Subject: Electric survey aircraft, 200 a year

We sell survey equipment through dealers to surveyors and power companies. They want an unmanned electric aircraft that cruises on fixed wings but takes off and lands vertically, because most of their sites have no runway. We expect to sell 200 a year.

It must carry 2 kg. With 1 kg aboard it should survey for 150 minutes at about 80 km/h. Our cameras measure up to 80 x 80 x 60 mm, look straight down and mount by four M3 screws on a 50 mm square. Changing cameras must not upset the balance.

Ready to fly without payload it should weigh 11.5 kg, so that one person can carry it, and it should hover on 2,400 W with the full 2 kg. Dealers already stock 44.4 V chargers, so please keep to that voltage.

The span must stay under 2.8 m, the width of a farm track. For transport no piece may be longer than 1.3 m. One person must put it together by hand; a key or spanner for the propellers is acceptable. Dealers have only hand tools, and must be able to change a broken leg or a failed lift motor.

It will meet 4 g in gusts and touch down at 1.5 m/s, both with the full payload. It works from -10 to 45 °C, in rain and dust to IP54. A button on the outside must cut the power to every propeller, whatever the autopilot is doing.

Each aircraft may cost us 5,000 dollars to build, batteries and autopilot included, and we can spend about 60,000 dollars on tooling. We have no fixed ideas on how or where it is made.

The designer's answer:

**Lift and cruise want different propellers**

Hovering at 13.5 kg takes 132 N of thrust. Cruising takes about a tenth of that: with 1 kg aboard and a lift-to-drag ratio of 12, some 12 N. Tilting rotors could do both jobs, but each needs a pivot and an actuator that must not fail near the ground. A tail-sitter turns the camera on its side and stands badly in wind. I take four fixed lift rotors and a separate pusher. The cost is four idle rotors in cruise.

Hover power falls as disc area grows. Four 432 mm propellers sweep 0.586 m². At 132 N the ideal power is 132^1.5 / √(2 × 1.225 × 0.586), or 1.27 kW. With 65% for the rotors and 82% for motors and controllers that becomes 2.4 kW.

Long booms on each side could carry the rotors and the tail together, but then a wing could not come off without dismantling the tail. So each rotor gets its own short arm, and a central boom carries the tail. The rotors stand 870 mm apart across the span and 794 mm fore and aft.

**Span and weight**

A 2.8 m span would give wing panels of 1,285 mm, with almost nothing left under the 1.3 m limit. At 2.5 m each panel is about 1,140 mm. The wing area is then 0.58 m², and the heaviest aircraft cruises at 80 km/h with a lift coefficient of about 0.85.

The skins settle both cost and weight. Carbon laminate would be lightest, but twelve shells laid up by hand for each aircraft do not fit 5,000 dollars. I form them from ASA sheet in hollow tools and rout them: 1.1 mm thick on pod and boom, 0.95 mm on wings and tailplane. Each shell then needs draft and a routed edge.

ASA is not stiff, so a lattice of rigid foam supports the wing skins. Its cells are up to about 24 mm wide, and the skin buckles at roughly 5 × 2,200 × (0.95/24)² = 17 MPa. I estimate 8 MPa at 4 g and 7 MPa more from the sun. With a single web between the spar and the rear joiner, the cells near the root would reach 33 mm and the skin would buckle at 5 × 2,200 × (0.95/33)² = 9 MPa, so three webs stand there, beside the leads. The nylon webs over the lift controllers are as close. The foam, frames and strips cost mass: I estimate 13.2 kg ready to fly, before glue and paint, and 15.2 kg with full payload. All loads below use 15.2 kg; only the endurance is for 1 kg aboard, or 14.2 kg.

**Joints that go together by hand**

Each wing slides over two carbon joiners, 17.9 and 9.9 mm in diameter. At 4 g half the lift is 298 N, acting about 0.42 m outside the root, so the joint carries 125 N m. If the main joiner, with its 14 mm bore, takes it all, it sees 125,000 / 352 = 355 MPa. Past the joiner's end the 16 x 12 mm spar carries about 78 N m, or 285 MPa. A hinge-like latch with a ball lock pin keeps the wing on, and a floating connector mates as the wing slides home.

Each arm plugs into a socket in the wing and is held by a fluted collar nut. The tube is 25 x 23 mm. In hover it sees only 40 N × 0.24 m / 435 mm³ = 22 MPa; its size comes from the ferrule in its end, which holds a 20 mm three-phase plug. Coding pins keep an arm out of a socket of the wrong rotation. One thumb screw holds the tail boom and two hold the tailplane.

**Drives and heat**

With full payload the centre of mass lies at y = 547 mm and the rotors' centre at 578, so the front pair carries 54%. Each front rotor lifts 40 N and takes about 650 W at its shaft. At some 6,700 rpm that is 0.93 N m, against a lasting rating of 0.9 and a peak of 1.8. That is 3% too much to last, with no margin for longer hover, so the lift motors must grow.

A lift controller is 68 mm long, too long for the 55 mm cup under a motor, so it lies in the wing on a finned aluminium cover. A front one gives off about 16 W in hover. The covers lie outside the rotor discs. If the air that the rotors stir takes 27 W/m²K from 150 cm², they warm by 40 K, or to 85 °C on a 45 °C day. The controllers' heat limit must allow that; this needs a test.

At full mass and 80 km/h the drag is 12.4 N, so with an 80% propeller the pusher needs 12.4 × 22.2 / 0.8 = 345 W at its shaft. At 6,000 rpm that is 0.55 N m, against a lasting 0.9. The elevator loads its servo most. At 90 km/h, 383 Pa × 0.6 m × 0.036² m² × 0.5 gives 0.15 N m, against a lasting 0.4. Its pushrod works at 1 to 1.

**Packs, camera and legs**

Two 22.2 V, 27 Ah packs in series give 44.4 V. At 4.8 kg they set the balance, so a fixed stop places their rear ends. The camera hangs about 60 mm behind the centre of mass, on an aluminium frame with four rubber dampers, above a clear window. Adding 2 kg moves the balance only 8 mm.

The fin reaches the ground and serves as the third foot, which saves a leg. The front legs are glass fibre leaves, 20 x 5 mm at the root. I estimate 385 N and 540 MPa in each at 1.5 m/s. They are clamped outside the pod to an aluminium beam across the belly, so no hole weakens them. The front hatch opens the pod above and behind them, so a 6 mm carbon tube stiffens each of its rims.

**Making, wiring and service**

At 200 a year injection moulds would use up the tooling money. Root ribs, hatch ledges and control surfaces are printed in nylon powder, and the flat frames are laser-cut from plywood. Metal goes where screws, threads or rotor loads need it: turned sockets, milled motor mounts, and 7075 ribs beside the arm sockets. Long nylon control surfaces are located at their middle hinge and slide at the outer ones, because they grow more than the wing. Motors, controllers, servos, carbon tubes and connectors are bought.

The battery leads run as a pair along the left side, through a solid-state master switch, to a power board. Each controller gets its own pair from there. The controllers have no leads of their own; they push onto plugs bonded into the airframe.

The frames, trays and hoses go into the right pod half before the left one closes it. Wings and tail are built up in the same way, with their leads laid in before the second skin closes them. Each wing's sleeves are bonded while they sit on that pod's joiners. The pod's electronics go in later, through the hatches. In service the packs slide forward 64 mm and lift out of the front hatch.

**Check against the brief**

- Span: met, 2.50 m. Longest piece: met, about 1,140 mm.
- Assembly by hand: met; only the propellers need a key or spanner.
- Dealer repairs: met. A leg comes off with two screws, and a lift motor with its arm.
- Voltage: met, 44.4 V with the two packs in series. To charge them as a pair, the dealers' chargers need a series lead, which is still to be drawn.
- Camera: size and mounting met. There is 68 mm of height at the tightest corner, and the M3 nuts sit on the 50 mm square. Its view through the curved window is to be tested.
- Balance: by estimate 29 to 33% of the mean chord without and with 2 kg; to be weighed, and the neutral point worked out.
- Mass: missed, 13.2 kg before glue and paint, against 11.5. Formed skins are part of the price, but they are only some 1.7 m² of 1 mm ASA, or 1.8 kg, so laminate alone would not save the missing 1.7 kg. Will the buyer accept the mass?
- Hover power: missed. At 15.2 kg it is about 2,850 W, or 64 A. Unless the mass falls, it needs propellers of more than 2,850 / 2,400 × 432 = 513 mm, on longer arms that keep them clear of the wing, and lift motors with over 1.1 N m lasting. Their own mass raises both figures, and with their drag it must be worked out against the endurance.
- Payload of 2 kg: open, with the front motors 3% over their lasting torque. It needs the larger motors above; hover time is then to be tested.
- Endurance: not shown, and to be tested, with hardly any margin. 11.6 N at 22.2 m/s, with 68% for propeller, motor and controller and 10 W for the electronics, takes 8.8 A. After 2 Ah for hover and 2.7 Ah in reserve, 22.3 Ah last 152 minutes. That leaves out glue, paint, the camera's current and cold packs, so more capacity or less mass must be worked out.
- Cruise at 80 km/h: to be flown. I expect the stall near 65 km/h.
- 4 g: to be tested. I would first watch the skin over the 24 mm cells, where 17 MPa against the estimated 15 is little margin; if it buckles, the webs must move closer. The joiner's 355 MPa and the spar's 285 have yet to be compared with the tubes' strength.
- Landing at 1.5 m/s: to be drop-tested, also on one leg first, once the bar's bending strength is known to exceed the legs' stress.
- IP54 and -10 to 45 °C: to be tested. Hatches and joints have foam gaskets, the arms O-rings.
- Cut-off button: met by the wiring; it works the master switch directly.
- Cost and tooling: not costed; both need pricing before release. Formed skins, tool-free nylon and plywood parts, and bought tubes serve it.

One more weak spot is the pusher, whose disc clears the floor by only 7 mm. Its controller holds the blades level in hover and on the ground, and it may be run up there only with the tail on a stand. A blade that hits the ground can break and fly off, so the autopilot must lock the pusher from switch-on until the lift rotors have carried the aircraft 20 m up, and again once they take over for landing, at 20 m or more above the ground. A broken-off landing must first climb back to that height, and no cruise may be planned below it. On the stand, only a test command that lapses at switch-off may release the pusher.

Not yet in the model that follows:

- Larger lift propellers and motors, and longer arms: hold up release for the full 2 kg, and wait for the buyer's answer on mass.
- The series lead for charging, and the autopilot's lock on the pusher: hold up any release.

design.py (build123d, millimetres) builds the pieces and their assembly, and ends with product, the parts list, where each made piece names the folder of its shop programs. Its other words: bodies: what moves as one, the first standing still; joins: how the copies of a body hold; joints: a tree, each at 0 in the pose drawn; loops: pins that close a linkage; cables: drawn only; order: each copy with the way it comes from, and how far; show: about six seconds of the product at work; yearly: how many are made in a year; spec: the ratings, loads, sizes and flows of such a product; drives: what moves each axis; tools: tool points with their payload; balances: it walks, flies, swims or balances. Part 1 of 5:

FILE: design.py
"""Electric lift-plus-cruise VTOL aircraft: four lift rotors, a tail pusher, ailerons, elevator and rudder.

x runs along the span toward the left wing, y aft from the nose, z up from the floor.
"""
import math
from collections import namedtuple
from functools import cache

from build123d import *


ADD, CUT, KEEP = Mode.ADD, Mode.SUBTRACT, Mode.INTERSECT
FOOTED = (Align.CENTER, Align.CENTER, Align.MIN)
SIDES = (1, -1)  # left, right
FAR = 1500
M3_CLEAR, M4_CLEAR = 3.4, 4.5

# ---- Skins, here ASA sheet formed in hollow tools
POD_WALL, WING_WALL = 1.1, 0.95  # as formed
BOND = 0.2  # glue line between a skin and what is bonded into it
DRAFT = 0.02  # of the pod and boom, from their centre seam
JOINT_LINE = 0.09  # half the glue line between two halves
SEAM_TAPE, SEAM_ROOM = (24, 0.5), 1.3  # a glass strip laps each centre seam from inside; the frames leave room for it and for the thicker wall there
SEAM = 0.6  # gap round hatches and covers
PLY = 3  # frames, ribs and rails

# ---- Pod and tail boom: y, half width, bottom, widest line, top, fullness above and below (0.55 is an ellipse)
POD = ((0, 7, 141, 148, 155, 0.55, 0.55), (8, 23, 127, 148, 168, 0.55, 0.55), (30, 47, 113, 149, 188, 0.56, 0.57),
       (80, 76, 96, 152, 216, 0.58, 0.62), (160, 93, 82, 157, 244, 0.61, 0.68), (280, 97, 77, 163, 257, 0.64, 0.7),
       (430, 97, 78, 171, 254, 0.66, 0.7), (560, 97, 85, 179, 249, 0.66, 0.7), (680, 92, 98, 184, 243, 0.66, 0.68),
       (760, 71, 114, 186, 237, 0.64, 0.62), (830, 46, 133, 186, 231, 0.6, 0.58), (870, 38, 142, 185, 227, 0.58, 0.58))
BOOM = ((870.5, 38, 142, 185, 227, 0.58, 0.58), (930, 32, 150, 184, 219, 0.58, 0.58), (1000, 29, 155, 185, 216, 0.58, 0.58),
        (1150, 27, 162, 191, 221, 0.58, 0.58), (1205, 26, 164, 193, 228, 0.56, 0.57), (1240, 26, 165, 194, 248, 0.52, 0.56),
        (1275, 26, 166, 195, 278, 0.52, 0.56), (1320, 26, 167, 196, 286, 0.52, 0.56), (1358, 26, 169, 197, 274, 0.52, 0.56),
        (1384, 26, 170, 197, 238, 0.54, 0.55), (1400, 26, 171, 197, 223, 0.55, 0.55), (1416, 26, 171, 197, 223, 0.55, 0.55))
NOSE_Z, TAIL_SEAM, BOOM_END, PUSHER_Z, PYLON_TOP = POD[0][3], POD[-1][0], BOOM[-1][0], BOOM[-1][3], 250

# ---- Aerofoils: station, leading edge, trailing edge, thickness, camber, half the trailing edge's thickness
WING = ((0, 410, 698, 36, 7, 0.4), (320, 441, 703, 32, 6.4, 0.4), (585, 476, 713, 28, 5.6, 0.4), (765, 505, 723, 25, 5, 0.4),
        (885, 537, 731, 22, 4.4, 0.4), (985, 573, 739, 18, 3.4, 0.4), (1050, 602, 745, 15, 2.6, 0.4),
        (1095, 636, 751, 12, 1.6, 0.4), (1122, 678, 755, 8, 0.7, 0.4), (1134, 735, 758, 4, 0, 0.4))
ROOT_X, WING_Z, DROOP = 115, 206, 1.5
STUB = ((55, 392, 742, 64, -2.4, 11), (65, 392, 740, 62, -1.7, 10.5), (75, 392, 732, 57, -0.3, 8.5), (85, 396, 718, 50, 2.1, 5.5), (95, 403, 707, 42, 5.1, 2.9),
        (105, 408, 701, 37.4, 6.7, 1.2), (ROOT_X, *WING[0][1:]), (ROOT_X + 10, 411, 696, 35.3, 7, 0.3))  # the wing root's fillet on the pod
STUB_CORNER = (97, 682)  # beyond this x and y the fillet is too thin for a formed sheet, and the pod rib's tail makes it
HALF_TAIL = ((0, 1275, 1434, 17, 0, 0.4), (110, 1283, 1434, 15.8, 0, 0.4), (200, 1295, 1434, 14, 0, 0.4), (260, 1304, 1434, 13, 0, 0.4), (297, 1313, 1434, 12, 0, 0.4),
             (319, 1325, 1434, 10.5, 0, 0.4), (332, 1341, 1434, 8.8, 0, 0.4), (340, 1364, 1434, 7, 0, 0.4), (345, 1395, 1433, 4, 0, 0.4))
TAIL = (*[(-r[0], *r[1:]) for r in HALF_TAIL[:0:-1]], *HALF_TAIL)
TAIL_Z = 260
FIN = ((20, 1286, 1382, 14, 0, 0.4), (52, 1274, 1382.4, 16, 0, 0.4), (84, 1262, 1382.8, 17.7, 0, 0.4), (112, 1252, 1383.2, 18.7, 0, 0.4), (133, 1244.4, 1383.6, 19.3, 0, 0.4),
       (150, 1238, 1384, 20, 0, 0.4), (164, 1231, 1387, 23, 0, 1), (176, 1220, 1392, 29, 0, 3), (188, 1212, 1395, 32, 0, 4))
SKID_PAD, SKID_PAD_Y = (6, 40, 3), 1316
SKID = ((0, 1293, 1340, 7, 0, 0.4), (4, 1290, 1358, 10, 0, 0.4), (11, 1288, 1374, 13, 0, 0.4), (FIN[0][0] - BOND, *FIN[0][1:]))

# ---- Hatches: the plane that parts each from the pod, by (y, z) of its front and rear end, and the side it opens to
Hatch = namedtuple("Hatch", "front rear up")
FRONT_HATCH = Hatch((112, 180), (392, 222), 1)
CENTRE_HATCH = Hatch((497, 240), (745, 226), 1)
BELLY_HATCH = Hatch((520, 100), (680, 112), -1)
HATCH_CORNER, LEDGE, LEDGE_LAP, LEDGE_WALL = 10, 7, 6, 1.6
GASKET_BAND, REBATE_BAND, REBATE_DEPTH, GASKET_T = (2, 6), (1.4, 9), 1.5, 2.5  # foam tape on each ledge, squeezed by 32%
WASHER_T, WASHER_SET = 1, 0.8  # rubber washers under the screws that pass a hatch, free and squeezed
LOCKS = {FRONT_HATCH: (48, 364), CENTRE_HATCH: (0, 716)}
LOCK_SCREW_R, LOCK_PLATE_T, LOCK_LENGTH = 9, 6.6, 16
MAGNET_Y, MAGNET_D, MAGNET_T, MAGNET_DEPTH = 130, 18, 5, 8.5  # a pair holds the front hatch's nose down with about 55 N
HINGE_X, HINGE_RISE = 30, 4
DECK_SCREW_Y, BUTTON_Y, BUTTON_D, LAMP_Y, LAMP_D = 425, 460, 12, 478, 8
BELLY_SCREWS = [(s * 26, y) for y in (535, 665) for s in SIDES]

# ---- Inside the pod, laid out to balance the aircraft at 29 to 33% of the wing's mean chord, without and with its payload
NOSE_FRAME_Y, BATTERY_FRAME_Y, SPAR_FRAME_Y, BAY_FRAME_Y, SOCKET_FROM = 70, 400, 493.2, 700, 799
TRAY_Z, TRAY_W, TRAY_FRONT, TRAY_FORMER_Y = 102, 132, 160, 241
DECK_Z, DECK_W, DECK_END = 183, 150, 764
TAB_X, TAB_W = 36, 24
LONGERON_X, LONGERON_Z, LONGERON_D = 76, 150, 6
RIM_X, RIM_Z, RIM_FROM, RIM_LENGTH = 75, -1, 12, 284  # a longeron along each rim of the front hatch, in that hatch's axes
RIM_WEB, RIM_SLEEVES, RIM_SLEEVE = 1.2, 5, 12
REAR_ROD_FROM, REAR_ROD_TO, REAR_ROD_LENGTH, SADDLE_X, SADDLE_W = Vector(73, 640, 219), Vector(28, 830, 213), 195, 76, 20
PACK = (62, 205, 90)
PACK_X, PACK_PLUG_Z, STRAPS_Y, STRAP_W, STRAP_T = 31.1, 172, (305, 378), 20, 1.2
PACK_STOP, STOP_SLOT, REAR_STOP_LENGTH, PACK_SLIDE = (120, 26, 6), 12, 50, 64
PACK_FRONT = SPAR_FRAME_Y - REAR_STOP_LENGTH - PACK[1]
STOP_Y = PACK_FRONT - PACK_STOP[1] / 2
SWITCH, SWITCH_Y, SWITCH_Z = (18, 60, 36), 340, 160
MAINS_X, MAINS_Z, MAINS_D, MAINS_DIP = 80, 187, 6.5, 15  # both battery leads run together along the left side, so that their fields cancel
BOARD, BOARD_R, BOARD_Y, BOARD_LIFT, OUTLET_X, OUTLET_Y = (108, 76, 1.6), 3, 655, 5, 26.4, -27.5
BOARD_HOLES = [(sx * 36, sy * 33.5) for sx in SIDES for sy in SIDES]
TERMINALS, TERMINAL, TERMINAL_PITCH, LUG_T_RING, LUG_LENGTH, LUG_TURN = [(46.5, -7.3), (46.5, 6.3)], (10.6, 7), 4.435, 1.2, 20, -30  # minus, plus
OUTLETS = [(s * x, -19.5) for s in SIDES for x in (12.5, 33.5)] + [(-44, 12.5)]  # front left, rear left, front right, rear right, pusher
XT60, XT60_PITCH, XT60_BASE = (15.6, 8.1, 24), 7.2, 8  # a mated pair of XT60 connectors
PILOT, PILOT_Y, PILOT_LIFT = (44, 85, 15), 546, 6
PAYLOAD_Y, PAYLOAD_T, PAYLOAD_ARM, PAYLOAD_SQUARE, BOBBIN_H, BOBBIN_THREAD = 600, 3, 16, 50, 12, 4
BOBBINS = [(sx * 38, sy * 68) for sx in SIDES for sy in SIDES]
PAYLOAD_NUTS = [(sx * PAYLOAD_SQUARE / 2, sy * PAYLOAD_SQUARE / 2) for sx in SIDES for sy in SIDES]
RADIO_AT, RECEIVER_AT, GNSS_Y = (44, 561), (-44, 561), 735
REGULATOR, REGULATOR_AT = (44, 22, 12), (-46, 598)
AIRSPEED, AIRSPEED_Y, AIRSPEED_EAR, HOSE_LAP = (24, 18, 12), 140, 1.5, 10  # under the front hatch, where fingers reach its hoses
AIRSPEED_SCREWS = [(s * 15.5, AIRSPEED_Y + AIRSPEED[2] / 2) for s in SIDES]
AIRSPEED_FOOT = NOSE_Z - AIRSPEED[1] / 2

# ---- Legs and pitot probe
LEG_ROOT, LEG_FOOT, FOOT_DEPTH = Vector(75, 145, 110), Vector(170, 110, 5), 8
LEG_LENGTH, LEG_W, LEG_T, LEG_TIP_W, LEG_TAPER_FROM = round((LEG_FOOT - LEG_ROOT).length), 20, 5, 6, 20
LEG_CLAMP, LEG_CLAMP_R, LEG_CLAMP_AT, LEG_CLAMP_GAP, LEG_SCREW_X = (35, 5, 10), 1.5, 10, 1, 13.75  # across, thick and along the leg
LEG_SHANK, SEAT_T, SEAT_LIP, BRACKET_WEB = 22, 5.5, (0.9, 0.5, 0.4), 5.5  # the leg's root and its seat on the bridge
BRIDGE_TOP, BRIDGE_BOTTOM = -3, -18.5  # from the legs' roots
BRIDGE_WALL, BRIDGE_WEB, BRIDGE_END, BRIDGE_KNEE, BRIDGE_R = 2.2, 2, 6, 20, 3.1
LEG_OPENING, LEG_OPENING_R = (25, 22), 4  # in the pod's skin, seen along x
PITOT_D, PITOT_OUT, PITOT_IN, CONE_LENGTH, CONE_SHANK, CONE_BORE = 5, 88, 28, 26, 16, 5.1
STATIC_HOLES_AT, BARB_D, BARB_X = 30, 3, 3.5

# ---- Wing joint: joiners by (y, diameter), ground 0.1 under it, each in sleeves 2 larger
JOINERS, JOINER_Z, SLEEVE_REACH, GROUND = [(483, 18), (602, 10)], WING_Z + 3, 204, 0.1
ROOT_RIB_T, PLUG_Y, PLUG_Z = 8, 554, WING_Z + 6
RIB_WALL, RIB_POCKETS = 1.8, [(0, 468), (612, 668), (498, 523)]  # the last only in the pod's ribs, which have no spar
PLUG_FLANGE, PLUG_BODY, PLUG_SCREWS, PLUG_SPACING, PLUG_BOSS, PLUG_FLOAT = (53, 12.5), (41.3, 10.7), 47, 6.8, 14.5, 0.65  # D-sub shell size B, and its room to float
JOINT_TAPE, JOINT_SQUEEZED = 3, 1.7  # foam tape round each connector: its width, and its thickness in the closed joint
LATCH_Y, LATCH_Z, LATCH_TILT, LATCH_LENGTH, LATCH_W, LATCH_T, KNUCKLE, LATCH_PIN_D = 552, 230.5, -4.5, 48, 13, 2, 7, 4
LEAF_W, KNUCKLE_R, KNUCKLE_GAP, KNUCKLE_BORE, LEAF_HOLE = LATCH_W - 1, 3, 0.6, 4.2, 3.4
LATCH_SCREWS = [(8.5, y) for y in (-15, 15)]

# ---- Inside the wing
SPAR_ROOT, SPAR_TIP = Vector(1, 507, 6.4), Vector(980, 616, 3.4)
SPAR_D, SPAR_LENGTH, TIP_SPAR_D, TIP_SPAR_FROM = 16, 655, 12, 580
SLEEVE_RIB_X, SLEEVE_RIB_T = 196, 6
CORE_WEB, CORE_PITCH, CORE_NOSE, CORE_TRAIL, CORE_DRAFT, CORE_DEEPEST = 5, 29, 9, 27, 1, 14
ROOT_TIES, ROOT_WEBS = (30, 115), [(446, 0.04), (527, 0.06), (555, 0.055), (585, 0), (631, 0), (650, 0)]  # ties by x; webs by y at the root and sweep
OUTER_TIES, CORE_END = (425, 528, 654, 815, 982), 1095
CORE_NOTCH, LEADS_GATE = (OUTER_TIES[0] + CORE_WEB, OUTER_TIES[-1]), ((20, 42), (534, 574), (-30, 11))  # for the aileron, and for the leads from the root's connector
FRAME_WEB, FRAME_TIE, FRAME_WEBS, FRAME_SWEEP = 1.2, 2.4, (443, 464, 488, 548, 573, 598, 623, 648), 0.06
LIFT_DRIVER, LIFT_DRIVER_X, LIFT_DRIVERS_Y = (68, 32, 16), 246, (503, 566)
DRIVER_COVER, DRIVER_OPENING, DRIVER_TAPE = (82, 52), (72, 34), 1.5
SINK_FINS, SINK_PITCH, SINK_FIN_T, SINK_FIN_H = 12, 6.4, 1.1, 11  # 150 cm2 with the cover: a front driver's 16 W in hover warm it by about 40 K
DRIVER_SCREWS = [(sx * 5 * SINK_PITCH, sy * 23) for sx in SIDES for sy in SIDES]
SINK_SCREWS, SINK_HOLE, DRIVER_HOLE = [(s * 2 * SINK_PITCH, 0) for s in SIDES], 2.7, 2.4
DRIVER_STEP, DRIVER_PORT_X, PLUG_HOLDER = (12.5, 8), 29, 1.2  # a socket in each low end of a driver meets a plug that is fast in the wing
LEAD_PLUG, LEAD_NOSE, LEAD_NOSES = (10, 26, 9), (5, 6.5), (18, 22)  # the noses' lengths key the feed's plug against the phases'
CARRIER_W, ARM_RIB_T, CARRIER_SLOTS = 33, 2, [(-31, 1.5, 18), (28.5, 5, 30)]  # the cables' slots: aft of the spar, height, length
TAIL_NOSE, FIN_NOSE = 5, 7  # strips that back the leading edges' seams
TAIL_RIBS, TAIL_SPAR_Y, TAIL_SPAR_D, TAIL_SPAR_LENGTH = (130, 232), 1312, 6, 476
TAIL_SCREWS_Y, TAIL_BOSS_D, TAIL_BOSS_H, TAIL_LEAD_Y = (1298, 1360), 12, 9.5, 1323
TAIL_SEAT_D, TAIL_SCREW_HOLE, TAIL_SLOT = TAIL_BOSS_D + 0.3, 4.3, 0.8  # the front boss locates the tailplane; the rear seat and screw hole are slots, so much longer fore and aft
TAIL_PLUG, TAIL_PLUG_NECK, TAIL_PLUG_NOSE = (12, 10, 6), (9, 6, 4.5), (7.6, 3.4, 6)  # fast in the tailplane, it enters its socket as the tailplane is set down
TAIL_SOCKET, TAIL_SOCKET_FLANGE, TAIL_SOCKET_Z = (12, 7, 12), (17, 10, 1.5), PYLON_TOP + 1

# ---- Inside the tail boom
SPIGOT_END, SPIGOT, SPIGOT_WALL, SPIGOT_Z, TAIL_LOCK_Y = 810, (30, 33), 2.6, 185, 854
BOOM_FORMERS, TAIL_BLOCK_Y, BOOM_WINDOW = (1040, 1215), (1288, 1370), 18
BOOM_ROD_LINES, BOOM_ROD_D, BOOM_ROD_FROM, BOOM_ROD_LENGTH = [(17.5, 202, 202), (14.5, 162, 182)], 5, 830, 570  # x, and z in the spigot and in the firewall
FIN_SPAR_Y, FIN_SPAR_D, FIN_SPAR_Z, FIN_SPAR_FOOT = 1335.5, 10, (FIN[0][0], PYLON_TOP - 4), 16  # from the skid through the boom to the pylon's cap
TAIL_WEB, TAIL_WEB_FEET, PHASE_GATE, PHASE_GATE_D = 2.5, (143, 158), (13, 191.5), 11
DRAIN_Y, DRAIN_D = 877.5, 3  # at the boom's lowest point
DRIVER_Y, DRIVER_SEAT, DRIVER_SILL, DRIVER = 1165, (36, 70), 215, (25, 48, 16)
DRIVER_SINK, DRIVER_PORT_Y, SEAT_FLOOR, SEAT_TAPE = (20, 44, 4), 17.5, 1.2, (21, 44.4, 4)
BEZEL, BEZEL_WINDOW, BEZEL_SCREWS = (32, 62), (21, 41), [(sx * 10, sy * 28.4) for sx in SIDES for sy in SIDES]

# ---- Arms and lift rotors
ARM_X, ARM_D, ARM_BORE, ARM_LENGTH = 435, 25, 23, 210
FRONT_SEAT, REAR_SEAT = (439, 193), (717, 205)  # y and z where the sockets leave the wing
BOSS_D, SOCKET_D, SOCKET_SHANK, SOCKET_NOSE, SOCKET_BORE = 30, 26, 28, 12, 20
SOCKET_TAIL, SOCKET_TIP_D, RECEPTACLE_LENGTH, STAY, STAY_LAP = 28, 17, 14, (14, 10, 88), 25  # a stay carries each rear socket on to where the arm ribs are deep
SOCKET_SCREW_AT, SOCKET_SCREW_SEAT, MOUNT_SCREW_Y = -25, 14.6, 47
CODING_X, CODING_Y = 5.6, -3.3  # pins that keep a clockwise arm out of an anticlockwise socket
SOCKET_END = -SOCKET_NOSE - SOCKET_SHANK - SOCKET_TAIL
STAY_FROM = SOCKET_END + STAY_LAP - STAY[2]
COLLAR_THREAD, COLLAR_PITCH, COLLAR_D, COLLAR_LENGTH, COLLAR_FLUTES, COLLAR_BORE, COLLAR_RELIEF = 30, 1.5, 36, 28, 14, ARM_D + 0.4, 30.5
RING_CORD, RING_GROOVE, RING_AT = 1.5, (27.4, 2), 7  # an O-ring in each collar nut seals it and keeps it from turning
KEY_HOLE = 2.97  # reamed
COLLAR_START, FLUTE_D, FLUTE_DEPTH, FLUTE_FROM, KEY_D = 1 - SOCKET_NOSE, 6, 1, 5, 3
FERRULE_SPIGOT, FERRULE_FLANGE, FERRULE_LAP, KEY_AT, RIVET_AT, RIVET_HOLE = 20, 3, 36, -6, 32, 3.3
CUP_D, CUP_BORE, CUP_TOP, CUP_BOTTOM, CUP_ROOF, CUP_COVER_T, PHASE_BUSH = 58, 55, 6, -22, 2.5, 0.8, 3
CLAMP_D, CLAMP_FROM, CLAMP_TO, ARM_STOP, EAR_W, CLAMP_SCREW = 30, 31, 61, 33, 14, (53, -17)
SLIT_W, SLIT_SAW, SLIT_END = 1.6, 40, (48, -30)
CUP_SCREW_X, MOTOR_PCD, PHASE_HOLE_Y, WIRE_HOLE_Z, COVER_T = 25, 25, -19, -4, 1.5
WIRE_HOLE, CLAMP_BORE, CLAMP_LEAD_IN, SPOT_FACE, COVER_THREAD = 12, ARM_D + 0.04, 0.5, 6, 8
MOTOR_D, MOTOR_H, PROP_R, PROP_HUB_H, PROP_SCREWS = 58, 30, 216, 6, 12
ARM_REACH = FERRULE_FLANGE + ARM_LENGTH + ARM_STOP
PROP_ANGLES, PROP_HANDS = (134, 59, 173, 179), (-1, 1, 1, -1)  # front left, front right, rear left, rear right; 1 turns anticlockwise

# ---- Pusher
FIREWALL_D, FIREWALL_BORE, FIREWALL_HOLE, FIREWALL_DEPTH, FIREWALL_T, ROD_SEAT = 49.4, 45, 28, 14.5, 7, (5.4, 5.7)
PUSHER_MOUNT_D, PUSHER_MOUNT_DEPTH, PUSHER_FLANGE, PUSHER_PCD, PUSHER_SCREW_DEPTH = FIREWALL_BORE - 0.06, 14, 2, 30, 8
PUSHER_CUP, PUSHER_FLOOR, PUSHER_LEADS_R, HEAD_HOLE = 38, 1, 9, 6.5
PUSHER_D, PUSHER_H, PUSHER_R, PUSHER_HUB_H, PUSHER_ANGLE = 50, 40, 190, 12, 18

# ---- Control surfaces and their servos
AILERON_IN, AILERON_OUT = Vector(438, 666, 2.7), Vector(971, 709, 1.6)  # the hinge line in the wing
ELEVATOR_Y, ELEVATOR_HALF, RUDDER_Y, RUDDER_Z = 1398, 300, 1356, (22, 150)
FLAP_WALL, FLAP_GAP, SKIN_EDGE, RAIL_Y, LUG_T, LUG_INSET = 0.9, 1, -3.8, -9.8, 3, 6
LUG_PLAY, LUG_FLOAT = 0.25, 1.2  # beside the lug that locates a control surface, and beside those past which it grows with heat
PIN_SEAT, PIN_EYE = 2.2, 2.3  # for a 2 mm hinge pin, bonded and running
LINK_BORE, HORN_T = 2.05, 2  # the reamed eye of a hinge lug or a horn, and the horn's thickness
SERVO_X, SERVO_Y, SERVO_T = (-36, -4), (-23, 7), 10  # the case, from the middle of the arm on the output's axis
SERVO_SCREWS = [(-20, -27), (-20, 11)]
SERVO_LEAD_Y, SERVO_PLUG = -8, (2.5, 6, 8, 3)  # how far the plug stands out and goes in, its width and its thickness
SERVO_COVER, SERVO_DEPTH, SERVO_HEAD = ((-39, 5), (-32, 16)), 6.4, -3.5
HORN, PUSHROD, PUSHROD_D, PUSHROD_OFF = 16, 45, 2, 6.5


# ---------------------------------------------------------------- shapes that the pieces are cut from
def row(rows, x):
    """The row at x, on curves that pass through the given rows and never overshoot them."""
    k = max(min(sum(r[0] <= x for r in rows), len(rows) - 1) - 1, 0)
    rate = lambda i: [(b - a) / (rows[i + 1][0] - rows[i][0]) for a, b in zip(rows[i], rows[i + 1])]
    lean = lambda i: rate(0) if i == 0 else rate(i - 1) if i == len(rows) - 1 else [2 * p * q / (p + q) if p * q > 0 else 0 for p, q in zip(rate(i - 1), rate(i))]
    h = rows[k + 1][0] - rows[k][0]
    t = (x - rows[k][0]) / h
    return [(1 + 2 * t) * (1 - t) ** 2 * a + t * (1 - t) ** 2 * h * p + t * t * (3 - 2 * t) * b + t * t * (t - 1) * h * q
            for a, b, p, q in zip(rows[k], rows[k + 1], lean(k), lean(k + 1))]


def slopes(rows, x):
    return [(b - a) * 10 for a, b in zip(row(rows, x - 0.05), row(rows, x + 0.05))]


def stations(rows, start, end, count):
    """Places for a loft's sections: count to each pair of rows, the same for every length that is cut from them."""
    spots = [(p[0] + (q[0] - p[0]) * k / count, 0.4 * (q[0] - p[0]) / count) for p, q in zip(rows, rows[1:]) for k in range(count)]
    inner = [y for y, room in spots if start + room < y < end - room]
    return [start, *(inner if len(inner) > 1 else [start + (end - start) * k / 3 for k in (1, 2)]), end]


def lines(*points):
    return [Edge.make_line(a, b) for a, b in zip(points, points[1:])]


def hull_row(rows, y, inset=0.0):
    """Half width, bottom, widest line, top and fullness of the pod or boom, inset under its skin."""
    (_, half, bottom, mid, top, above, below), lean = row(rows, y), slopes(rows, y)
    return half - inset * math.hypot(1, lean[1]), bottom + inset * math.hypot(1, lean[2]), mid, top - inset * math.hypot(1, lean[4]), above, below


def quarters(half, bottom, mid, top, above, below):
    """The poles of the left half's two curves, from the top round to the bottom."""
    return [[(0, top), (above * half, top - DRAFT * above * half), (half, mid + above * (top - mid)), (half, mid)],
            [(half, mid), (half, mid - below * (mid - bottom)), (below * half, bottom + DRAFT * below * half), (0, bottom)]]


def hull_section(rows, y, inset, past):
    left = quarters(*hull_row(rows, y, inset))
    right = [[(-x, z) for x, z in poles[::-1]] for poles in left[::-1]] if past is None else []
    edges = [Edge.make_bezier(*[(x, y, z) for x, z in poles]) for poles in left + right]
    if past is None:
        return Wire(edges)
    top, bottom = left[0][0][1], left[1][-1][1]
    return Wire(edges + lines((0, y, bottom), *([(-past, y, bottom), (-past, y, top)] if past else []), (0, y, top)))


def hull(rows, start, end, inset=0.0, past=None):
    """The pod or boom from start to end. With past: its left half, reaching so far over the centre plane."""
    return Solid.make_loft([hull_section(rows, y, inset, past) for y in stations(rows, start, end, 7)])


def hull_point(rows, x, y, up=1):
    poles, low, high = quarters(*hull_row(rows, y))[up < 0][::up], 0, 1
    for _ in range(30):
        t = (low + high) / 2
        px, pz = (sum(w * p[i] for w, p in zip(((1 - t) ** 3, 3 * t * (1 - t) ** 2, 3 * t * t * (1 - t), t ** 3), poles)) for i in (0, 1))
        low, high = (t, high) if px < abs(x) else (low, t)
    return Vector(x, y, pz)


def on_pod(x, y, up=1):
    """A place on the pod's skin, with z pointing out of it."""
    across, along = hull_point(POD, x + 1, y, up) - hull_point(POD, x - 1, y, up), hull_point(POD, x, y + 1, up) - hull_point(POD, x, y - 1, up)
    return Location(Plane(hull_point(POD, x, y, up), across * up, across.cross(along) * up))


def frame_outline(rows, y):
    """What a frame that stands from y aft fills of the section. It is cropped flat under both seams."""
    a, b = (hull_row(rows, v, POD_WALL + BOND) for v in (y, y + PLY))
    left = quarters(min(a[0], b[0]), max(a[1], b[1]), a[2], min(a[3], b[3]), min(a[4], b[4]), min(a[5], b[5]))
    top, bottom = (up * (min(up * hull_point(rows, SEAM_TAPE[0] / 2, v, up).Z for v in (y, y + PLY)) - POD_WALL - SEAM_ROOM) for up in SIDES)
    with BuildSketch() as sketch:
        add(Face(Wire([Edge.make_bezier(*[(s * x, z) for x, z in poles]) for s in SIDES for poles in left])))
        with Locations((0, (top + bottom) / 2)):
            Rectangle(FAR, top - bottom, mode=KEEP)
    return sketch.sketch


@cache
def ball(rows, x, radius):
    """Slices of a ball that rolls under the skin at station x, each with the row that it lies in."""
    return [(row(rows, x + radius * math.sin(a)), radius * math.cos(a)) for a in (k * math.pi / 16 for k in range(-8, 9))]


@cache
def foil_height(rows, x, y, side, inset=0.0):
    """How far the upper (1) or lower (-1) surface lies from the chord plane, inset under the skin: a NACA four-digit section."""
    def outside(at, _, lead, trail, thick, camber, edge):
        u = max((at - lead) / (trail - lead), 0)
        return thick * (1.4845 * u ** 0.5 - 0.63 * u - 1.758 * u ** 2 + 1.4215 * u ** 3 - 0.518 * u ** 4) + side * camber * 4 * u * (1 - u) * (1.3 - 0.6 * u) + edge * u

    if not inset:
        return outside(y, *row(rows, x))
    return min(outside(y - r * math.sin(a), *section) - r * math.cos(a) for section, r in ball(rows, x, inset) for a in (k * math.pi / 32 for k in range(-6, 17)))


def foil_span(rows, x, inset, least=None):
    """The section's front and rear end, inset under the skin; with least it ends where it is so thick."""
    trail = row(rows, x)[2] - inset
    lead = max(section[1] + r for section, r in ball(rows, x, inset))
    if least and inset:
        low = (lead + trail) / 2
        for _ in range(20):
            y = (low + trail) / 2
            low, trail = (y, trail) if foil_height(rows, x, y, 1, inset) + foil_height(rows, x, y, -1, inset) > least else (low, y)
    return lead, trail


def foil_curve(rows, x, side, inset, lead, trail):
    spots = [lead + (trail - lead) * (k / 12) ** 2 for k in range(1, 13)]
    points = [Vector(x, lead, 0)] + [Vector(x, y, side * foil_height(rows, x, y, side, inset)) for y in spots]
    return Edge.make_spline(points, parameters=list(range(13)))


def foil_section(rows, x, inset, side, past):
    if side:
        lead, trail = foil_span(rows, x, inset)
        curve = foil_curve(rows, x, side, inset, lead, trail)
        return Wire([curve] + lines(curve @ 1, (x, trail, -side * past), *([(x, lead, -side * past)] if past else []), curve @ 0))
    upper, lower = (foil_curve(rows, x, s, inset, *foil_span(rows, x, inset, 1.8 if rows is STUB else 0.6)) for s in SIDES)
    a, b = upper @ 1, lower @ 1
    return Wire([upper, Edge.make_three_point_arc(a, (a + b) / 2 + Vector(0, 0.3 * (a.Z - b.Z), 0), b), lower])


def foil(rows, start, end, inset=0.0, side=0, past=0.0):
    """A wing from station start to end. With side: only its upper or lower half, reaching past the chord plane by past."""
    return Solid.make_loft([foil_section(rows, x, inset, side, past) for x in stations(rows, start, end, 3 if rows is STUB else 5)])


def rib_outline(rows, x, end=None, thickness=PLY):
    """What a rib that stands from station x outward fills of the section, drawn in (y, z)."""
    inset, both = WING_WALL + BOND, (x, x + thickness)
    lead = max(foil_span(rows, v, inset)[0] for v in both) + 0.2
    trail = end or min(foil_span(rows, v, inset, 2.5)[1] for v in both)
    spots = [lead + (trail - lead) * (k / 16) ** 2 for k in range(1, 17)]
    upper, lower = (Edge.make_spline([Vector(lead, 0)] + [Vector(y, s * min(foil_height(rows, v, y, s, inset) for v in both)) for y in spots], parameters=list(range(17))) for s in SIDES)
    return Face(Wire([upper, Edge.make_line(upper @ 1, lower @ 1), lower]))


def cuboid(xs, ys, zs):
    (x0, x1), (y0, y1), (z0, z1) = (sorted(v or (-FAR, FAR)) for v in (xs, ys, zs))
    return Solid.make_box(x1 - x0, y1 - y0, z1 - z0, Plane((x0, y0, z0)))


def block(xs=None, ys=None, zs=None, mode=ADD, at=Location()):
    """A box between limits, as a feature of the part in hand."""
    add(at * cuboid(xs, ys, zs), mode=mode)


def boss(d, zs, at=Location(), mode=ADD):
    """A round boss between two heights along the z of at, as a feature of the part in hand."""
    add(at * Solid.make_cylinder(d / 2, abs(zs[1] - zs[0]), Plane((0, 0, min(zs)))), mode=mode)


def bore(d, zs, at=Location()):
    boss(d, zs, at, CUT)


def both_ways(size):
    return -size / 2, size / 2


def toward(origin, way):
    """A place whose z points along way."""
    return Location(Plane(origin, z_dir=way))


def aimed(start, end):
    """A place at start whose z points to end, with y upward."""
    return Location(Plane(start, Vector(0, 0, 1).cross(end - start), end - start))


def across_x(x, y, z):
    return Location(Plane((x, y, z), (0, 1, 0), (1, 0, 0)))


def along_y(x, y, z):
    return Location(Plane((x, y, z), (1, 0, 0), (0, 1, 0)))


def turned(*profile):
    """A solid of revolution about z, from (radius, z) corners."""
    with BuildPart() as part:
        with BuildSketch(Plane.XZ):
            Polygon(*profile, align=None)
        revolve(axis=Axis.Z)
    return part.part


def mirrored(shape):
    with BuildPart() as part:
        add(shape)
        mirror(about=Plane.YZ, mode=Mode.REPLACE)
    return part.part


# ---------------------------------------------------------------- where things lie
def handed(side, place):
    """The place as it lies on the left (1), or its mirror image on the right (-1)."""
    plane, flip = Plane(place), lambda v: Vector(side * v.X, v.Y, v.Z)
    return Location(Plane(flip(plane.origin), flip(plane.x_dir) * side, flip(plane.z_dir)))


def point(place, x=0.0, y=0.0, z=0.0):
    return (place * Pos(x, y, z)).position


def way(place, x, y, z):
    return point(place, x, y, z) - place.position


WING_AT = Pos(ROOT_X + 0.6, 0, WING_Z) * Rot(0, DROOP, 0)
IN_WING = WING_AT.inverse()
STUB_AT, TAIL_AT = Pos(0, 0, WING_Z), Pos(0, 0, TAIL_Z)
FIN_AT = Location(Plane((0, 0, 0), (0, 0, 1), (-1, 0, 0)))
LATCH_AT = Pos(ROOT_X + 0.4, LATCH_Y, LATCH_Z) * Rot(LATCH_TILT, 0, 0)
ROOT_PLUG_AT = across_x(ROOT_X + 0.3, PLUG_Y, PLUG_Z)  # midway between the flanges, z toward the half that comes off
TAIL_PLUG_AT = along_y(0, SPIGOT_END, SPIGOT_Z)
LEG_WAY = (LEG_FOOT - LEG_ROOT).normalized()
LEG_AT = Location(Plane(LEG_FOOT - LEG_WAY * LEG_LENGTH, Vector(1, 0, 0).cross(LEG_WAY), LEG_WAY))  # z runs down the leg, y out of its upper face
SPAR_AT = toward(SPAR_ROOT, SPAR_TIP - SPAR_ROOT)
LEGS = [handed(s, LEG_AT) for s in SIDES]
BRIDGE_AT = Location(Plane((0, LEG_AT.position.Y, LEG_AT.position.Z), (1, 0, 0), LEG_WAY.cross(Vector(1, 0, 0)))) * Pos(0, 0, -LEG_W / 2)  # in the plane of both legs
LEG_OPENING_AT = BRIDGE_AT * Pos(0, BRIDGE_BOTTOM - 0.5 + LEG_OPENING[1] / 2, LEG_W / 2)
REAR_RODS = [handed(s, aimed(REAR_ROD_FROM, REAR_ROD_TO)) for s in SIDES]
BOOM_RODS = [aimed(Vector(s * x, BOOM_ROD_FROM, front), Vector(s * x, BOOM_ROD_FROM + BOOM_ROD_LENGTH, rear)) for x, front, rear in BOOM_ROD_LINES for s in SIDES]
DRAIN_AT = Pos(hull_point(BOOM, 0, DRAIN_Y, -1))
PUSHER_AT = along_y(0, BOOM_END, PUSHER_Z)
PUSHER_SCREWS = [PUSHER_AT * Rot(0, 0, a) * Pos(0, 0, -PUSHER_SCREW_DEPTH) * Rot(0, 90, 0) for a in (45, 135, 225, 315)]
PUSHER_LEADS = Rot(0, 0, -45) * Pos(PUSHER_LEADS_R, 0, -PUSHER_FLOOR)
BOARD_AT = Pos(0, BOARD_Y, DECK_Z + PLY + BOARD_LIFT)
TAIL_LOCK_AT = Pos(0, TAIL_LOCK_Y, round(hull_point(POD, 0, TAIL_LOCK_Y).Z) + 1)
HINGES_AT = [on_pod(s * HINGE_X, CENTRE_HATCH.front[0] + 0.3).position for s in SIDES]
HINGE_PITCH = math.degrees(math.atan(slopes(POD, CENTRE_HATCH.front[0])[4]))
HINGE_ROLL = way(on_pod(HINGE_X, CENTRE_HATCH.front[0]), 0, 0, 1).X

# Arms 1 to 4: front left, front right, rear left, rear right. z runs out along the arm from the socket's face, y is up.
ARMS = [Location(Plane((s * ARM_X, y + out * SOCKET_NOSE, z), (-out, 0, 0), (0, out, 0))) for out, (y, z) in ((-1, FRONT_SEAT), (1, REAR_SEAT)) for s in SIDES]
MOUNTS = [arm * Pos(0, 0, ARM_REACH) * Rot(-90, 0, 0) for arm in ARMS]
MOTORS = [mount * Pos(0, 0, CUP_TOP) for mount in MOUNTS]
ROTORS = [Pos(motor.position) * Rot(0, 0, angle) for motor, angle in zip(MOTORS, PROP_ANGLES)]
PUSHER_MOTOR_AT = PUSHER_AT * Pos(0, 0, PUSHER_FLANGE)
PUSHER_ROTOR_AT = PUSHER_MOTOR_AT * Rot(0, 0, -PUSHER_ANGLE)


def hatch_at(hatch):
    """y runs aft along the hatch's rim, z out of the pod."""
    (y0, z0), (y1, z1) = hatch.front, hatch.rear
    return Pos(0, y0, z0) * Rot(math.degrees(math.atan2(z1 - z0, y1 - y0)), 0, 0) * Rot(0, 90 - 90 * hatch.up, 0)


DECK_PITCH = Location((0, 0, 0), hatch_at(CENTRE_HATCH).orientation)
POD_NOTCH_AT = Pos(ROOT_X, LATCH_Y, LATCH_Z) * DECK_PITCH
RIM_RODS = [hatch_at(FRONT_HATCH) * along_y(s * RIM_X, RIM_FROM, RIM_Z) * Rot(0, 0, 90 + 90 * s) for s in SIDES]  # x points inward


def hatch_length(hatch):
    return math.dist(hatch.front, hatch.rear)


def hatch_room(hatch, grown, wider=0):
    """The opening that the hatch fills, grown all round, in the hatch's own axes."""
    with BuildPart() as part:
        with BuildSketch(Plane.YZ):
            with Locations((hatch_length(hatch) / 2, 100)):
                RectangleRounded(hatch_length(hatch) + 2 * grown, 200 + 2 * grown, HATCH_CORNER)
        extrude(amount=ROOT_X - 10 + wider, both=True)
    return part.part


def rim_x(hatch, y, under):
    """Where the plane of a hatch's rim lies so far under the pod's outside, at y along the rim."""
    spot, low, high = point(hatch_at(hatch), 0, y), 0, row(POD, hatch.front[0] + y)[1]
    for _ in range(20):
        x = (low + high) / 2
        low, high = (x, high) if hatch.up * (hull_point(POD, x, spot.Y, hatch.up).Z - spot.Z) > under else (low, x)
    return x


def hatch_field(hatch, inset):
    """What lies inset from a hatch's edge. The front hatch is arched deeply; the two shallow ones are measured in plan."""
    if hatch is FRONT_HATCH:
        return hatch_at(hatch) * hatch_room(hatch, -inset, inset)
    spots = [inset + (hatch_length(hatch) - 2 * inset) * k / 6 for k in range(7)]
    edge = [(rim_x(hatch, y, SEAM + POD_WALL) + SEAM - inset, y) for y in spots]
    with BuildPart() as part:
        with BuildSketch(Plane.XY.offset(-12)) as plan:
            with BuildLine():
                for s in SIDES:
                    Spline([(s * x, y) for x, y in edge])
                for x, y in (edge[0], edge[-1]):
                    Line((x, y), (-x, y))
            make_face()
            fillet(plan.vertices(), 22 - inset)
        extrude(amount=50, dir=(0, 0, 1))
    return hatch_at(hatch) * part.part


def lock_at(hatch):
    return on_pod(*LOCKS[hatch])


def lock_screws(hatch):
    x, y = LOCKS[hatch]
    return [on_pod(x + u * LOCK_SCREW_R, y + v * LOCK_SCREW_R) for u, v in ((1, 0), (-1, 0), (0, 1), (0, -1))]


# A control surface: the aerofoil that it is cut from, its hinge (x along the axis, y aft), its ends, its hinge lugs and its horn
Flap = namedtuple("Flap", "rows hinge start end lugs horn")
AILERON_LENGTH = round((AILERON_OUT - AILERON_IN).length)
AILERON_SPLIT = AILERON_LENGTH // 2
AILERON_AXIS = (AILERON_OUT - AILERON_IN).normalized()
AILERON = Flap(WING, Location(Plane(AILERON_IN, AILERON_AXIS, Vector(0, 0, 1) - AILERON_AXIS * AILERON_AXIS.Z)), 0, AILERON_LENGTH,
               (LUG_INSET, AILERON_SPLIT - LUG_INSET, AILERON_LENGTH - LUG_INSET), 150)
ELEVATOR = Flap(TAIL, Pos(0, ELEVATOR_Y, 0), -ELEVATOR_HALF, ELEVATOR_HALF, (LUG_INSET - ELEVATOR_HALF, -LUG_INSET, ELEVATOR_HALF - LUG_INSET), 82)
RUDDER = Flap(FIN, Pos(0, RUDDER_Y, 0), *RUDDER_Z, (RUDDER_Z[0] + LUG_INSET, RUDDER_Z[1] - LUG_INSET), 134)


def flap_surface(flap, x, y, side, inset=0.0):
    """The height of the aerofoil's surface in the hinge's axes."""
    p = point(flap.hinge, x, y)
    return side * foil_height(flap.rows, p.X, p.Y, side, inset) - p.Z


def servo_seat(flap):
    """The servo's place in the hinge's axes: its cover lies flush, and its output a pushrod's length from the hinge."""
    x, y = flap.horn + sum(SERVO_COVER[0]) / 2, sum(SERVO_COVER[1]) / 2 - PUSHROD
    tilt = math.atan((flap_surface(flap, x, y + 20, -1) - flap_surface(flap, x, y - 20, -1)) / 40)
    z = flap_surface(flap, x, y, -1) + SERVO_DEPTH - sum(SERVO_COVER[1]) / 2 * math.tan(tilt)
    return Pos(flap.horn, -math.sqrt(PUSHROD ** 2 - z ** 2), z) * Rot(math.degrees(tilt), 0, 0)


def flap_notch(flap):
    """What is routed out of the skins for the control surface, in the aerofoil's plan."""
    start = flap.start - (FLAP_GAP if flap is not RUDDER else 20)
    with BuildSketch() as sketch:
        with Locations(((start + flap.end + FLAP_GAP) / 2, SKIN_EDGE + 35)):
            RectangleRounded(flap.end + FLAP_GAP - start, 70, 2)
    return laid_flat(flap.hinge) * sketch.sketch


def servo_opening(flap):
    (x0, x1), (y0, y1) = SERVO_COVER
    with BuildSketch() as sketch:
        with Locations(((x0 + x1) / 2, (y0 + y1) / 2)):
            RectangleRounded(x1 - x0 + SEAM, y1 - y0 + SEAM, 3.3)
    return laid_flat(flap.hinge * servo_seat(flap) * Pos(0, 0, -SERVO_DEPTH + 0.6)) * sketch.sketch


def laid_flat(place):
    along = way(place, 1, 0, 0)
    return Pos(place.position.X, place.position.Y) * Rot(0, 0, math.degrees(math.atan2(along.Y, along.X)))


CARRIER_X = point(IN_WING, ARM_X, 0, WING_Z - 7).X
ARM_RIBS = (CARRIER_X - CARRIER_W / 2 - BOND / 2 - ARM_RIB_T, CARRIER_X + CARRIER_W / 2 + BOND / 2)
SEATS = [point(IN_WING, ARM_X, *seat) for seat in (FRONT_SEAT, REAR_SEAT)]
ROOT_CORE, OUTER_CORE = (ROOT_TIES[0], SLEEVE_RIB_X - BOND), (ARM_RIBS[1] + ARM_RIB_T + BOND, CORE_END)
FAIRING_TIPS = (Vector(CARRIER_X, 530, -8.5), Vector(CARRIER_X, 612, 13.5))
AILERON_SERVO_AT = AILERON.hinge * servo_seat(AILERON)


def under_wing(x, y):
    """A place on the wing's underside, with z pointing into the wing."""
    low = lambda u, v: Vector(x + u, y + v, -foil_height(WING, x + u, y + v, -1))
    across, along = low(30, 0) - low(-30, 0), low(0, 20) - low(0, -20)
    return Location(Plane((low(0, 15) + low(0, -15)) / 2, across, across.cross(along)))


DRIVER_COVERS = [under_wing(LIFT_DRIVER_X, y) for y in LIFT_DRIVERS_Y]
DRIVER_IN, DRIVER_OUT = (LIFT_DRIVER_X + x for x in both_ways(2 * DRIVER_PORT_X + LEAD_PLUG[0]))
DRIVER_PORTS = [Rot(0, 0, turn) * Pos(DRIVER_PORT_X, 0, DRIVER_STEP[1]) for turn in (180, 0)]  # feed, phases

# The leads' ways in the wing, from the root's connector: under the spar to the front driver, to the rear driver, and to the aileron's servo
LEADS_FROM = [point(IN_WING, ROOT_X + 12.3, PLUG_Y + y, PLUG_Z) for y in (-12.5, 12.5, 0)]
FRONT_WAY = [LEADS_FROM[0], *map(Vector, [(36, 541.5, 5), (90, 543.5, -5.3), (138, 543.5, -5.3), (172, 507, -5.3), (190, 507, 3.5), (DRIVER_IN, 507, 3.5)])]
REAR_WAY = [LEADS_FROM[1], *map(Vector, [(40, 566.5, 5), (110, 575, 3), (190, 575, 3), (204, 572.5, 6), (DRIVER_IN, 572.5, 6)])]
SERVO_WAY = [LEADS_FROM[2], *map(Vector, [(36, 551, 6), (150, 551, 6), (200, 552, 12.6), (283, 557, 13.2), (300, 559, 7), (372, 561, 6), (455, 609, 3)]),
             *[point(AILERON_SERVO_AT, SERVO_X[0] - x, SERVO_LEAD_Y) for x in (25, SERVO_PLUG[0])]]


def arm_notches(side, shrunk=0.0):
    """What is routed out of the upper (1) or lower (-1) skin for the two arm sockets and their pointed fairings."""
    half = BOSS_D / 2 + 0.8 - shrunk
    with BuildSketch() as sketch:
        for seat, tip, inward in zip(SEATS, FAIRING_TIPS, (1, -1)):
            start, shoulder = seat.Y - inward * 8, seat.Y + inward * (SOCKET_SHANK + 4)
            if side * tip.Z > 0:
                edge = [(half, start), (half, shoulder), (4 - shrunk, tip.Y + inward * (2 - shrunk))]
            else:
                edge = [(half, start), (half, seat.Y + inward * (14 if inward > 0 else 44)), (7 - shrunk, seat.Y + inward * ((23 if inward > 0 else 60) - shrunk))]
            with Locations((CARRIER_X, 0)):
                Polygon(*(edge + [(-x, y) for x, y in edge[::-1]])[::inward], align=None)
        fillet(sketch.vertices(), 3.5 - shrunk)
    return sketch.sketch


def latch_notch():
    with BuildSketch() as sketch:
        RectangleRounded(2 * LATCH_W + 1, LATCH_LENGTH + 2, 3.5)
    return sketch.sketch


def skin_notches(rows, side):
    """Every outline that is routed through an upper or lower skin."""
    flap = AILERON if rows is WING else ELEVATOR
    with BuildSketch() as sketch:
        add(flap_notch(flap))
        if side < 0:
            add(servo_opening(flap))
        if rows is WING:
            add(arm_notches(side))
            if side > 0:
                add(Pos(0, LATCH_Y) * latch_notch())
            else:
                with Locations([laid_flat(cover) for cover in DRIVER_COVERS]):
                    RectangleRounded(DRIVER_COVER[0] + SEAM, DRIVER_COVER[1] + SEAM, 3.3)
        else:
            with Locations([(0, y) for y in TAIL_SCREWS_Y + (TAIL_LEAD_Y,) * (side < 0)]):
                Circle(TAIL_BOSS_D / 2 + 0.3)
    return sketch.sketch


# ---------------------------------------------------------------- pod
def pod_half(inset=0.0, past=0.0, over=0.0):
    """The left half's body with its wing root; over carries it on past its open ends."""
    return hull(POD, -min(over, 1.5) * (not inset) - 0.3 * bool(inset), TAIL_SEAM + over, inset, past) + STUB_AT * foil(STUB, STUB[0][0], ROOT_X + over, inset)


def pod_holes():
    """Round holes in the left half, as (place, diameter)."""
    return [(Pos(on_pod(0, y).position) * DECK_PITCH, d) for y, d in ((DECK_SCREW_Y, 2.8), (BUTTON_Y, BUTTON_D + 5), (LAMP_Y, LAMP_D + 4), (TAIL_LOCK_Y, 11.2))]


def leg_opening(shrunk=0.0):
    """Where the leg bridge's end comes through the skin, drawn on the centre plane."""
    with BuildSketch(Plane(LEG_OPENING_AT * Rot(0, 90, 0))) as sketch:
        RectangleRounded(*[size - 2 * shrunk for size in LEG_OPENING], LEG_OPENING_R - shrunk)
    return sketch.sketch


@cache
def make_left_pod_half():
    with BuildPart() as part:
        add(pod_half())
        add(pod_half(POD_WALL, 1, 1), mode=CUT)
        block((-FAR, JOINT_LINE), mode=CUT)
        for hatch in (FRONT_HATCH, CENTRE_HATCH, BELLY_HATCH):
            add(hatch_at(hatch) * hatch_room(hatch, 0), mode=CUT)
        for place, d in pod_holes():
            bore(d, (-8, 8), place)
        extrude(POD_NOTCH_AT * latch_notch(), amount=12, both=True, mode=CUT)
        extrude(leg_opening(), amount=ROOT_X, both=True, mode=CUT)
        block((STUB_CORNER[0], FAR), (STUB_CORNER[1], FAR), None, CUT)
    return part.part


def make_right_pod_half():
    return mirrored(make_left_pod_half())


def hatch_hull(hatch, inset, over=0.0):
    """The pod's body round a hatch, in the hatch's axes."""
    return hatch_at(hatch).inverse() * hull(POD, hatch.front[0] - 22 - over, hatch.rear[0] + 16 + over, inset)


def hatch_holes(hatch):
    """(place, diameter) in the hatch's axes."""
    holes = [(on_pod(x, y, -1), 3.4) for x, y in BELLY_SCREWS] if hatch is BELLY_HATCH else [(lock_at(hatch), 4.5)] + [(p, 2.5) for p in lock_screws(hatch)]
    return [(hatch_at(hatch).inverse() * place, d) for place, d in holes]


def hatch_skin(hatch):
    with BuildPart() as part:
        add(hatch_hull(hatch, 0))
        add(hatch_room(hatch, -SEAM), mode=KEEP)
        add(hatch_hull(hatch, POD_WALL), mode=CUT)
        for place, d in hatch_holes(hatch):
            bore(d, (-4, 2), place)
    return part.part


def make_front_hatch():
    return hatch_skin(FRONT_HATCH)


def make_centre_hatch():
    return hatch_skin(CENTRE_HATCH)


def make_payload_window():
    return hatch_skin(BELLY_HATCH)


def lining(start, end, outer, inner, within, rows=POD):
    """A layer that follows the pod or boom between two depths under its outside."""
    return (hull(rows, start, end, outer) & within) - hull(rows, start - 1, end + 1, inner)


# Seam strips by name: body, from, to, and top (1) or bottom. Between them the printed frames lap the seams.
STRIPS = {"Nose strip": (POD, CONE_SHANK, 96, 1), "Chin strip": (POD, CONE_SHANK, 111, -1), "Belly strip": (POD, 169, 513, -1), "Rear belly strip": (POD, 689, SOCKET_FROM - 1, -1),
          "Rear deck strip": (POD, 754, SOCKET_FROM - 1, 1), "Boom top strip": (BOOM, 902, 1128, 1), "Boom belly strip": (BOOM, 902, 1226, -1)}


def seam_strip(name):
    """Bonded into the right half first, it stands out as the ledge that locates and takes the left half"""
    (rows, start, end, up), (w, t), depth = STRIPS[name], SEAM_TAPE, POD_WALL + 0.15
    return lining(start, end, depth, depth + t, cuboid(both_ways(w), None, (row(rows, start)[3], up * FAR)), rows)


@cache
def gasket(hatch, band=GASKET_BAND):
    """The foam tape round a hatch's ledge or, in a wider band, its rebate."""
    floor = POD_WALL + BOND + REBATE_DEPTH
    return lining(hatch.front[0] - 14, hatch.rear[0] + 10, floor - GASKET_T, floor, hatch_field(hatch, band[0]) - hatch_field(hatch, band[1]))


def hatch_frame(hatch, front=LEDGE_LAP):
    """The ledge that a hatch lies on, bonded under the edge of its opening"""
    depth, at, (start, _), (end, _) = POD_WALL + BOND, hatch_at(hatch), hatch.front, hatch.rear
    with BuildPart() as part:
        add(lining(start - front - 14, end + 16, depth, depth + LEDGE_WALL, at * cuboid(None, (-front, hatch_length(hatch) + LEDGE_LAP), (-4, 100))))
        add(lining(start - 16, end + 12, depth + 0.6, depth + REBATE_DEPTH + LEDGE_WALL, hatch_field(hatch, -0.5)))
        add(hatch_field(hatch, LEDGE), mode=CUT)
        if hatch in LOCKS:
            lock, under = lock_at(hatch), -depth - LOCK_PLATE_T - 0.1
            reach = round(hatch_length(hatch) - point(at.inverse() * lock).Y) + LEDGE_LAP - 2
            block(both_ways(14), (0, reach), (under - 5, under), at=lock)
            block(both_ways(18), (15, reach), (under - 5, -depth - 1.2), at=lock)
            boss(12, (WASHER_SET - LOCK_LENGTH - 2, under), lock)
            bore(5, (under - 6, under), lock)
            bore(4.3, (WASHER_SET - LOCK_LENGTH - 1, under), lock)
    return part.part


def rim_webs():
    """Tie a longeron to each rim from end to end; the rims then bear twice a landing at 1.5 m/s before they buckle"""
    end = math.floor(hatch_length(FRONT_HATCH)) + LEDGE_LAP - RIM_FROM - 1
    with BuildPart() as part:
        for rod in RIM_RODS:
            block((-30, -LONGERON_D / 2 - 0.15), both_ways(RIM_WEB), (-2, end), at=rod)
            for k in range(RIM_SLEEVES):
                start = (end + 2 - RIM_SLEEVE) * k / (RIM_SLEEVES - 1) - 2
                boss(LONGERON_D + 2.4, (start, start + RIM_SLEEVE), rod)
        add(hull(POD, FRONT_HATCH.front[0], BATTERY_FRAME_Y, POD_WALL + BOND + 0.7), mode=KEEP)
    return part.part


def make_front_hatch_frame():
    place, shelf = on_pod(0, MAGNET_Y), -MAGNET_DEPTH - 0.05
    with BuildPart() as part:
        add(hatch_frame(FRONT_HATCH))
        add(rim_webs())
        for rod in RIM_RODS:
            bore(LONGERON_D + 0.2, (0, RIM_LENGTH), rod)
        block(both_ways(16), (-29, -19), (shelf, -POD_WALL - BOND - 2.2), at=place)
        block(both_ways(16), (-29, 0), (shelf - 5, shelf), at=place)
        boss(MAGNET_D + 4, (shelf - MAGNET_T - 1.5, shelf), place)
        bore(MAGNET_D + 0.3, (shelf - MAGNET_T, shelf), place)
        add(gasket(FRONT_HATCH, REBATE_BAND), mode=CUT)
    return part.part


def rod_sleeves(start, end):
    """What ties the two rear longerons to the skin above them, from start to end along them"""
    with BuildPart() as part:
        for rod in REAR_RODS:
            boss(LONGERON_D + 3, (start, end), rod)
            block(both_ways(2.4), (0, 18), (start, end), at=rod)
        add(hull(POD, REAR_ROD_FROM.Y, TAIL_SEAM, POD_WALL + BOND + 0.7), mode=KEEP)
    return part.part


def rod_bores():
    for rod in REAR_RODS:
        bore(LONGERON_D + 0.2, (0, REAR_ROD_LENGTH + 0.2), rod)


def make_centre_hatch_frame():
    with BuildPart() as part:
        add(hatch_frame(CENTRE_HATCH, front=20))
        add(lining(BUTTON_Y, BOARD_Y + 10, 0, POD_WALL + BOND + 0.3, hatch_at(CENTRE_HATCH) * cuboid(None, (-30, 160), (-20, 0.4))), mode=CUT)  # a wider glue line by the wing roots
        add(lining(BUTTON_Y - 16, LAMP_Y + 10, POD_WALL + BOND + 0.05, POD_WALL + BOND + 2.5, cuboid(both_ways(30), (BUTTON_Y - 14, LAMP_Y + 8), (WING_Z, FAR))))
        add(lining(BATTERY_FRAME_Y + PLY + 1, BUTTON_Y - 10, POD_WALL + 0.15, POD_WALL + 1.5, cuboid(both_ways(SEAM_TAPE[0]), None, (WING_Z, FAR))))
        boss(6, (-7.5, -POD_WALL - 0.6), on_pod(0, DECK_SCREW_Y))
        bore(1.7, (-7, 0), on_pod(0, DECK_SCREW_Y))
        add(rod_sleeves(22, 84))
        rod_bores()
        for y, d in ((BUTTON_Y, BUTTON_D), (LAMP_Y, LAMP_D)):
            boss(d + (4.6 if y == BUTTON_Y else 3.6), (-5, 0), on_pod(0, y))
            bore(d + 0.2, (-6, 1), on_pod(0, y))
        add(gasket(CENTRE_HATCH, REBATE_BAND), mode=CUT)
    return part.part


def make_window_frame():
    with BuildPart() as part:
        add(hatch_frame(BELLY_HATCH))
        for x, y in BELLY_SCREWS:
            place, rim = on_pod(x, y, -1), 13 if y > PAYLOAD_Y else -13
            boss(9, (-9, -POD_WALL - 0.15), place)
            block(both_ways(7), (0, rim), (-7, -POD_WALL - 2.4), at=place)
            bore(4, (-POD_WALL - 5.15, 0), place)
            bore(3.3, (-8, 0), place)
        add(gasket(BELLY_HATCH, REBATE_BAND), mode=CUT)
    return part.part


def lock_plate(hatch):
    """The doubler that a hatch's wing screw bears on"""
    y, depth = LOCKS[hatch][1], POD_WALL + 0.05
    with BuildPart() as part:
        boss(2 * LOCK_SCREW_R + 7, (-POD_WALL - BOND - LOCK_PLATE_T, 0), lock_at(hatch))
        add(hull(POD, y - 20, y + 20, depth), mode=KEEP)
        bore(4.3, (-9, 0), lock_at(hatch))
        for place in lock_screws(hatch):
            bore(1.7, (-7, 0), place)
    return part.part


def make_front_lock_plate():
    return lock_plate(FRONT_HATCH)


def make_centre_lock_plate():
    return lock_plate(CENTRE_HATCH)


def make_magnet_holder():
    with BuildPart() as part:
        boss(MAGNET_D + 5, (-MAGNET_DEPTH, 0), on_pod(0, MAGNET_Y))
        add(hull(POD, MAGNET_Y - 20, MAGNET_Y + 20, POD_WALL + BOND / 2), mode=KEEP)
        bore(MAGNET_D + 0.3, (-MAGNET_DEPTH, MAGNET_T - MAGNET_DEPTH), on_pod(0, MAGNET_Y))
    return part.part


def hinge_leaf(knuckles):
    """x is the pin's axis; the foot leans as the deck does."""
    with BuildPart() as part:
        block(both_ways(10), (3.2, 17), (-6, -1))
        for xs in knuckles:
            boss(5, xs, across_x(0, 0, 0))
            with BuildSketch(Plane.YZ.offset(xs[0])):
                Polygon((0.8, -2), (2.6, -6), (12, -6), (12, -1), (0.8, 2.3), align=None)
            extrude(amount=xs[1] - xs[0])
        block(None, None, (-20, 0.1), CUT, Pos(0, 0, -HINGE_RISE) * Rot(0, math.degrees(math.asin(HINGE_ROLL)) * (1 if len(knuckles) > 1 else -1), 0))
        bore(PIN_SEAT if len(knuckles) > 1 else PIN_EYE, (-6, 6), across_x(0, 0, 0))
    return part.part


def make_hinge_fork():
    return hinge_leaf([(-5, -2), (2, 5)])


def make_hinge_eye():
    return hinge_leaf([(-1.75, 1.75)])


def round_holes(d, *spots):
    with Locations(*spots):
        Circle(d / 2, mode=CUT)


def windows(w, h, r, *spots):
    with Locations(*spots):
        RectangleRounded(w, h, r, mode=CUT)


def plate(sketch, thickness=PLY):
    with BuildPart() as part:
        extrude(sketch.sketch, amount=thickness, dir=(0, 0, 1))
    return part.part


def make_nose_frame():
    with BuildSketch() as sketch:
        add(frame_outline(POD, NOSE_FRAME_Y))
        round_holes(38, (38, 150), (-38, 150))
        round_holes(26, (0, 184), (0, 119))
        round_holes(14, (0, NOSE_Z))
    return plate(sketch)


def side_holes():
    round_holes(LONGERON_D + 0.2, *[(s * LONGERON_X, LONGERON_Z) for s in SIDES])
    windows(13, 20, 6, *[(s * MAINS_X, MAINS_Z) for s in SIDES])
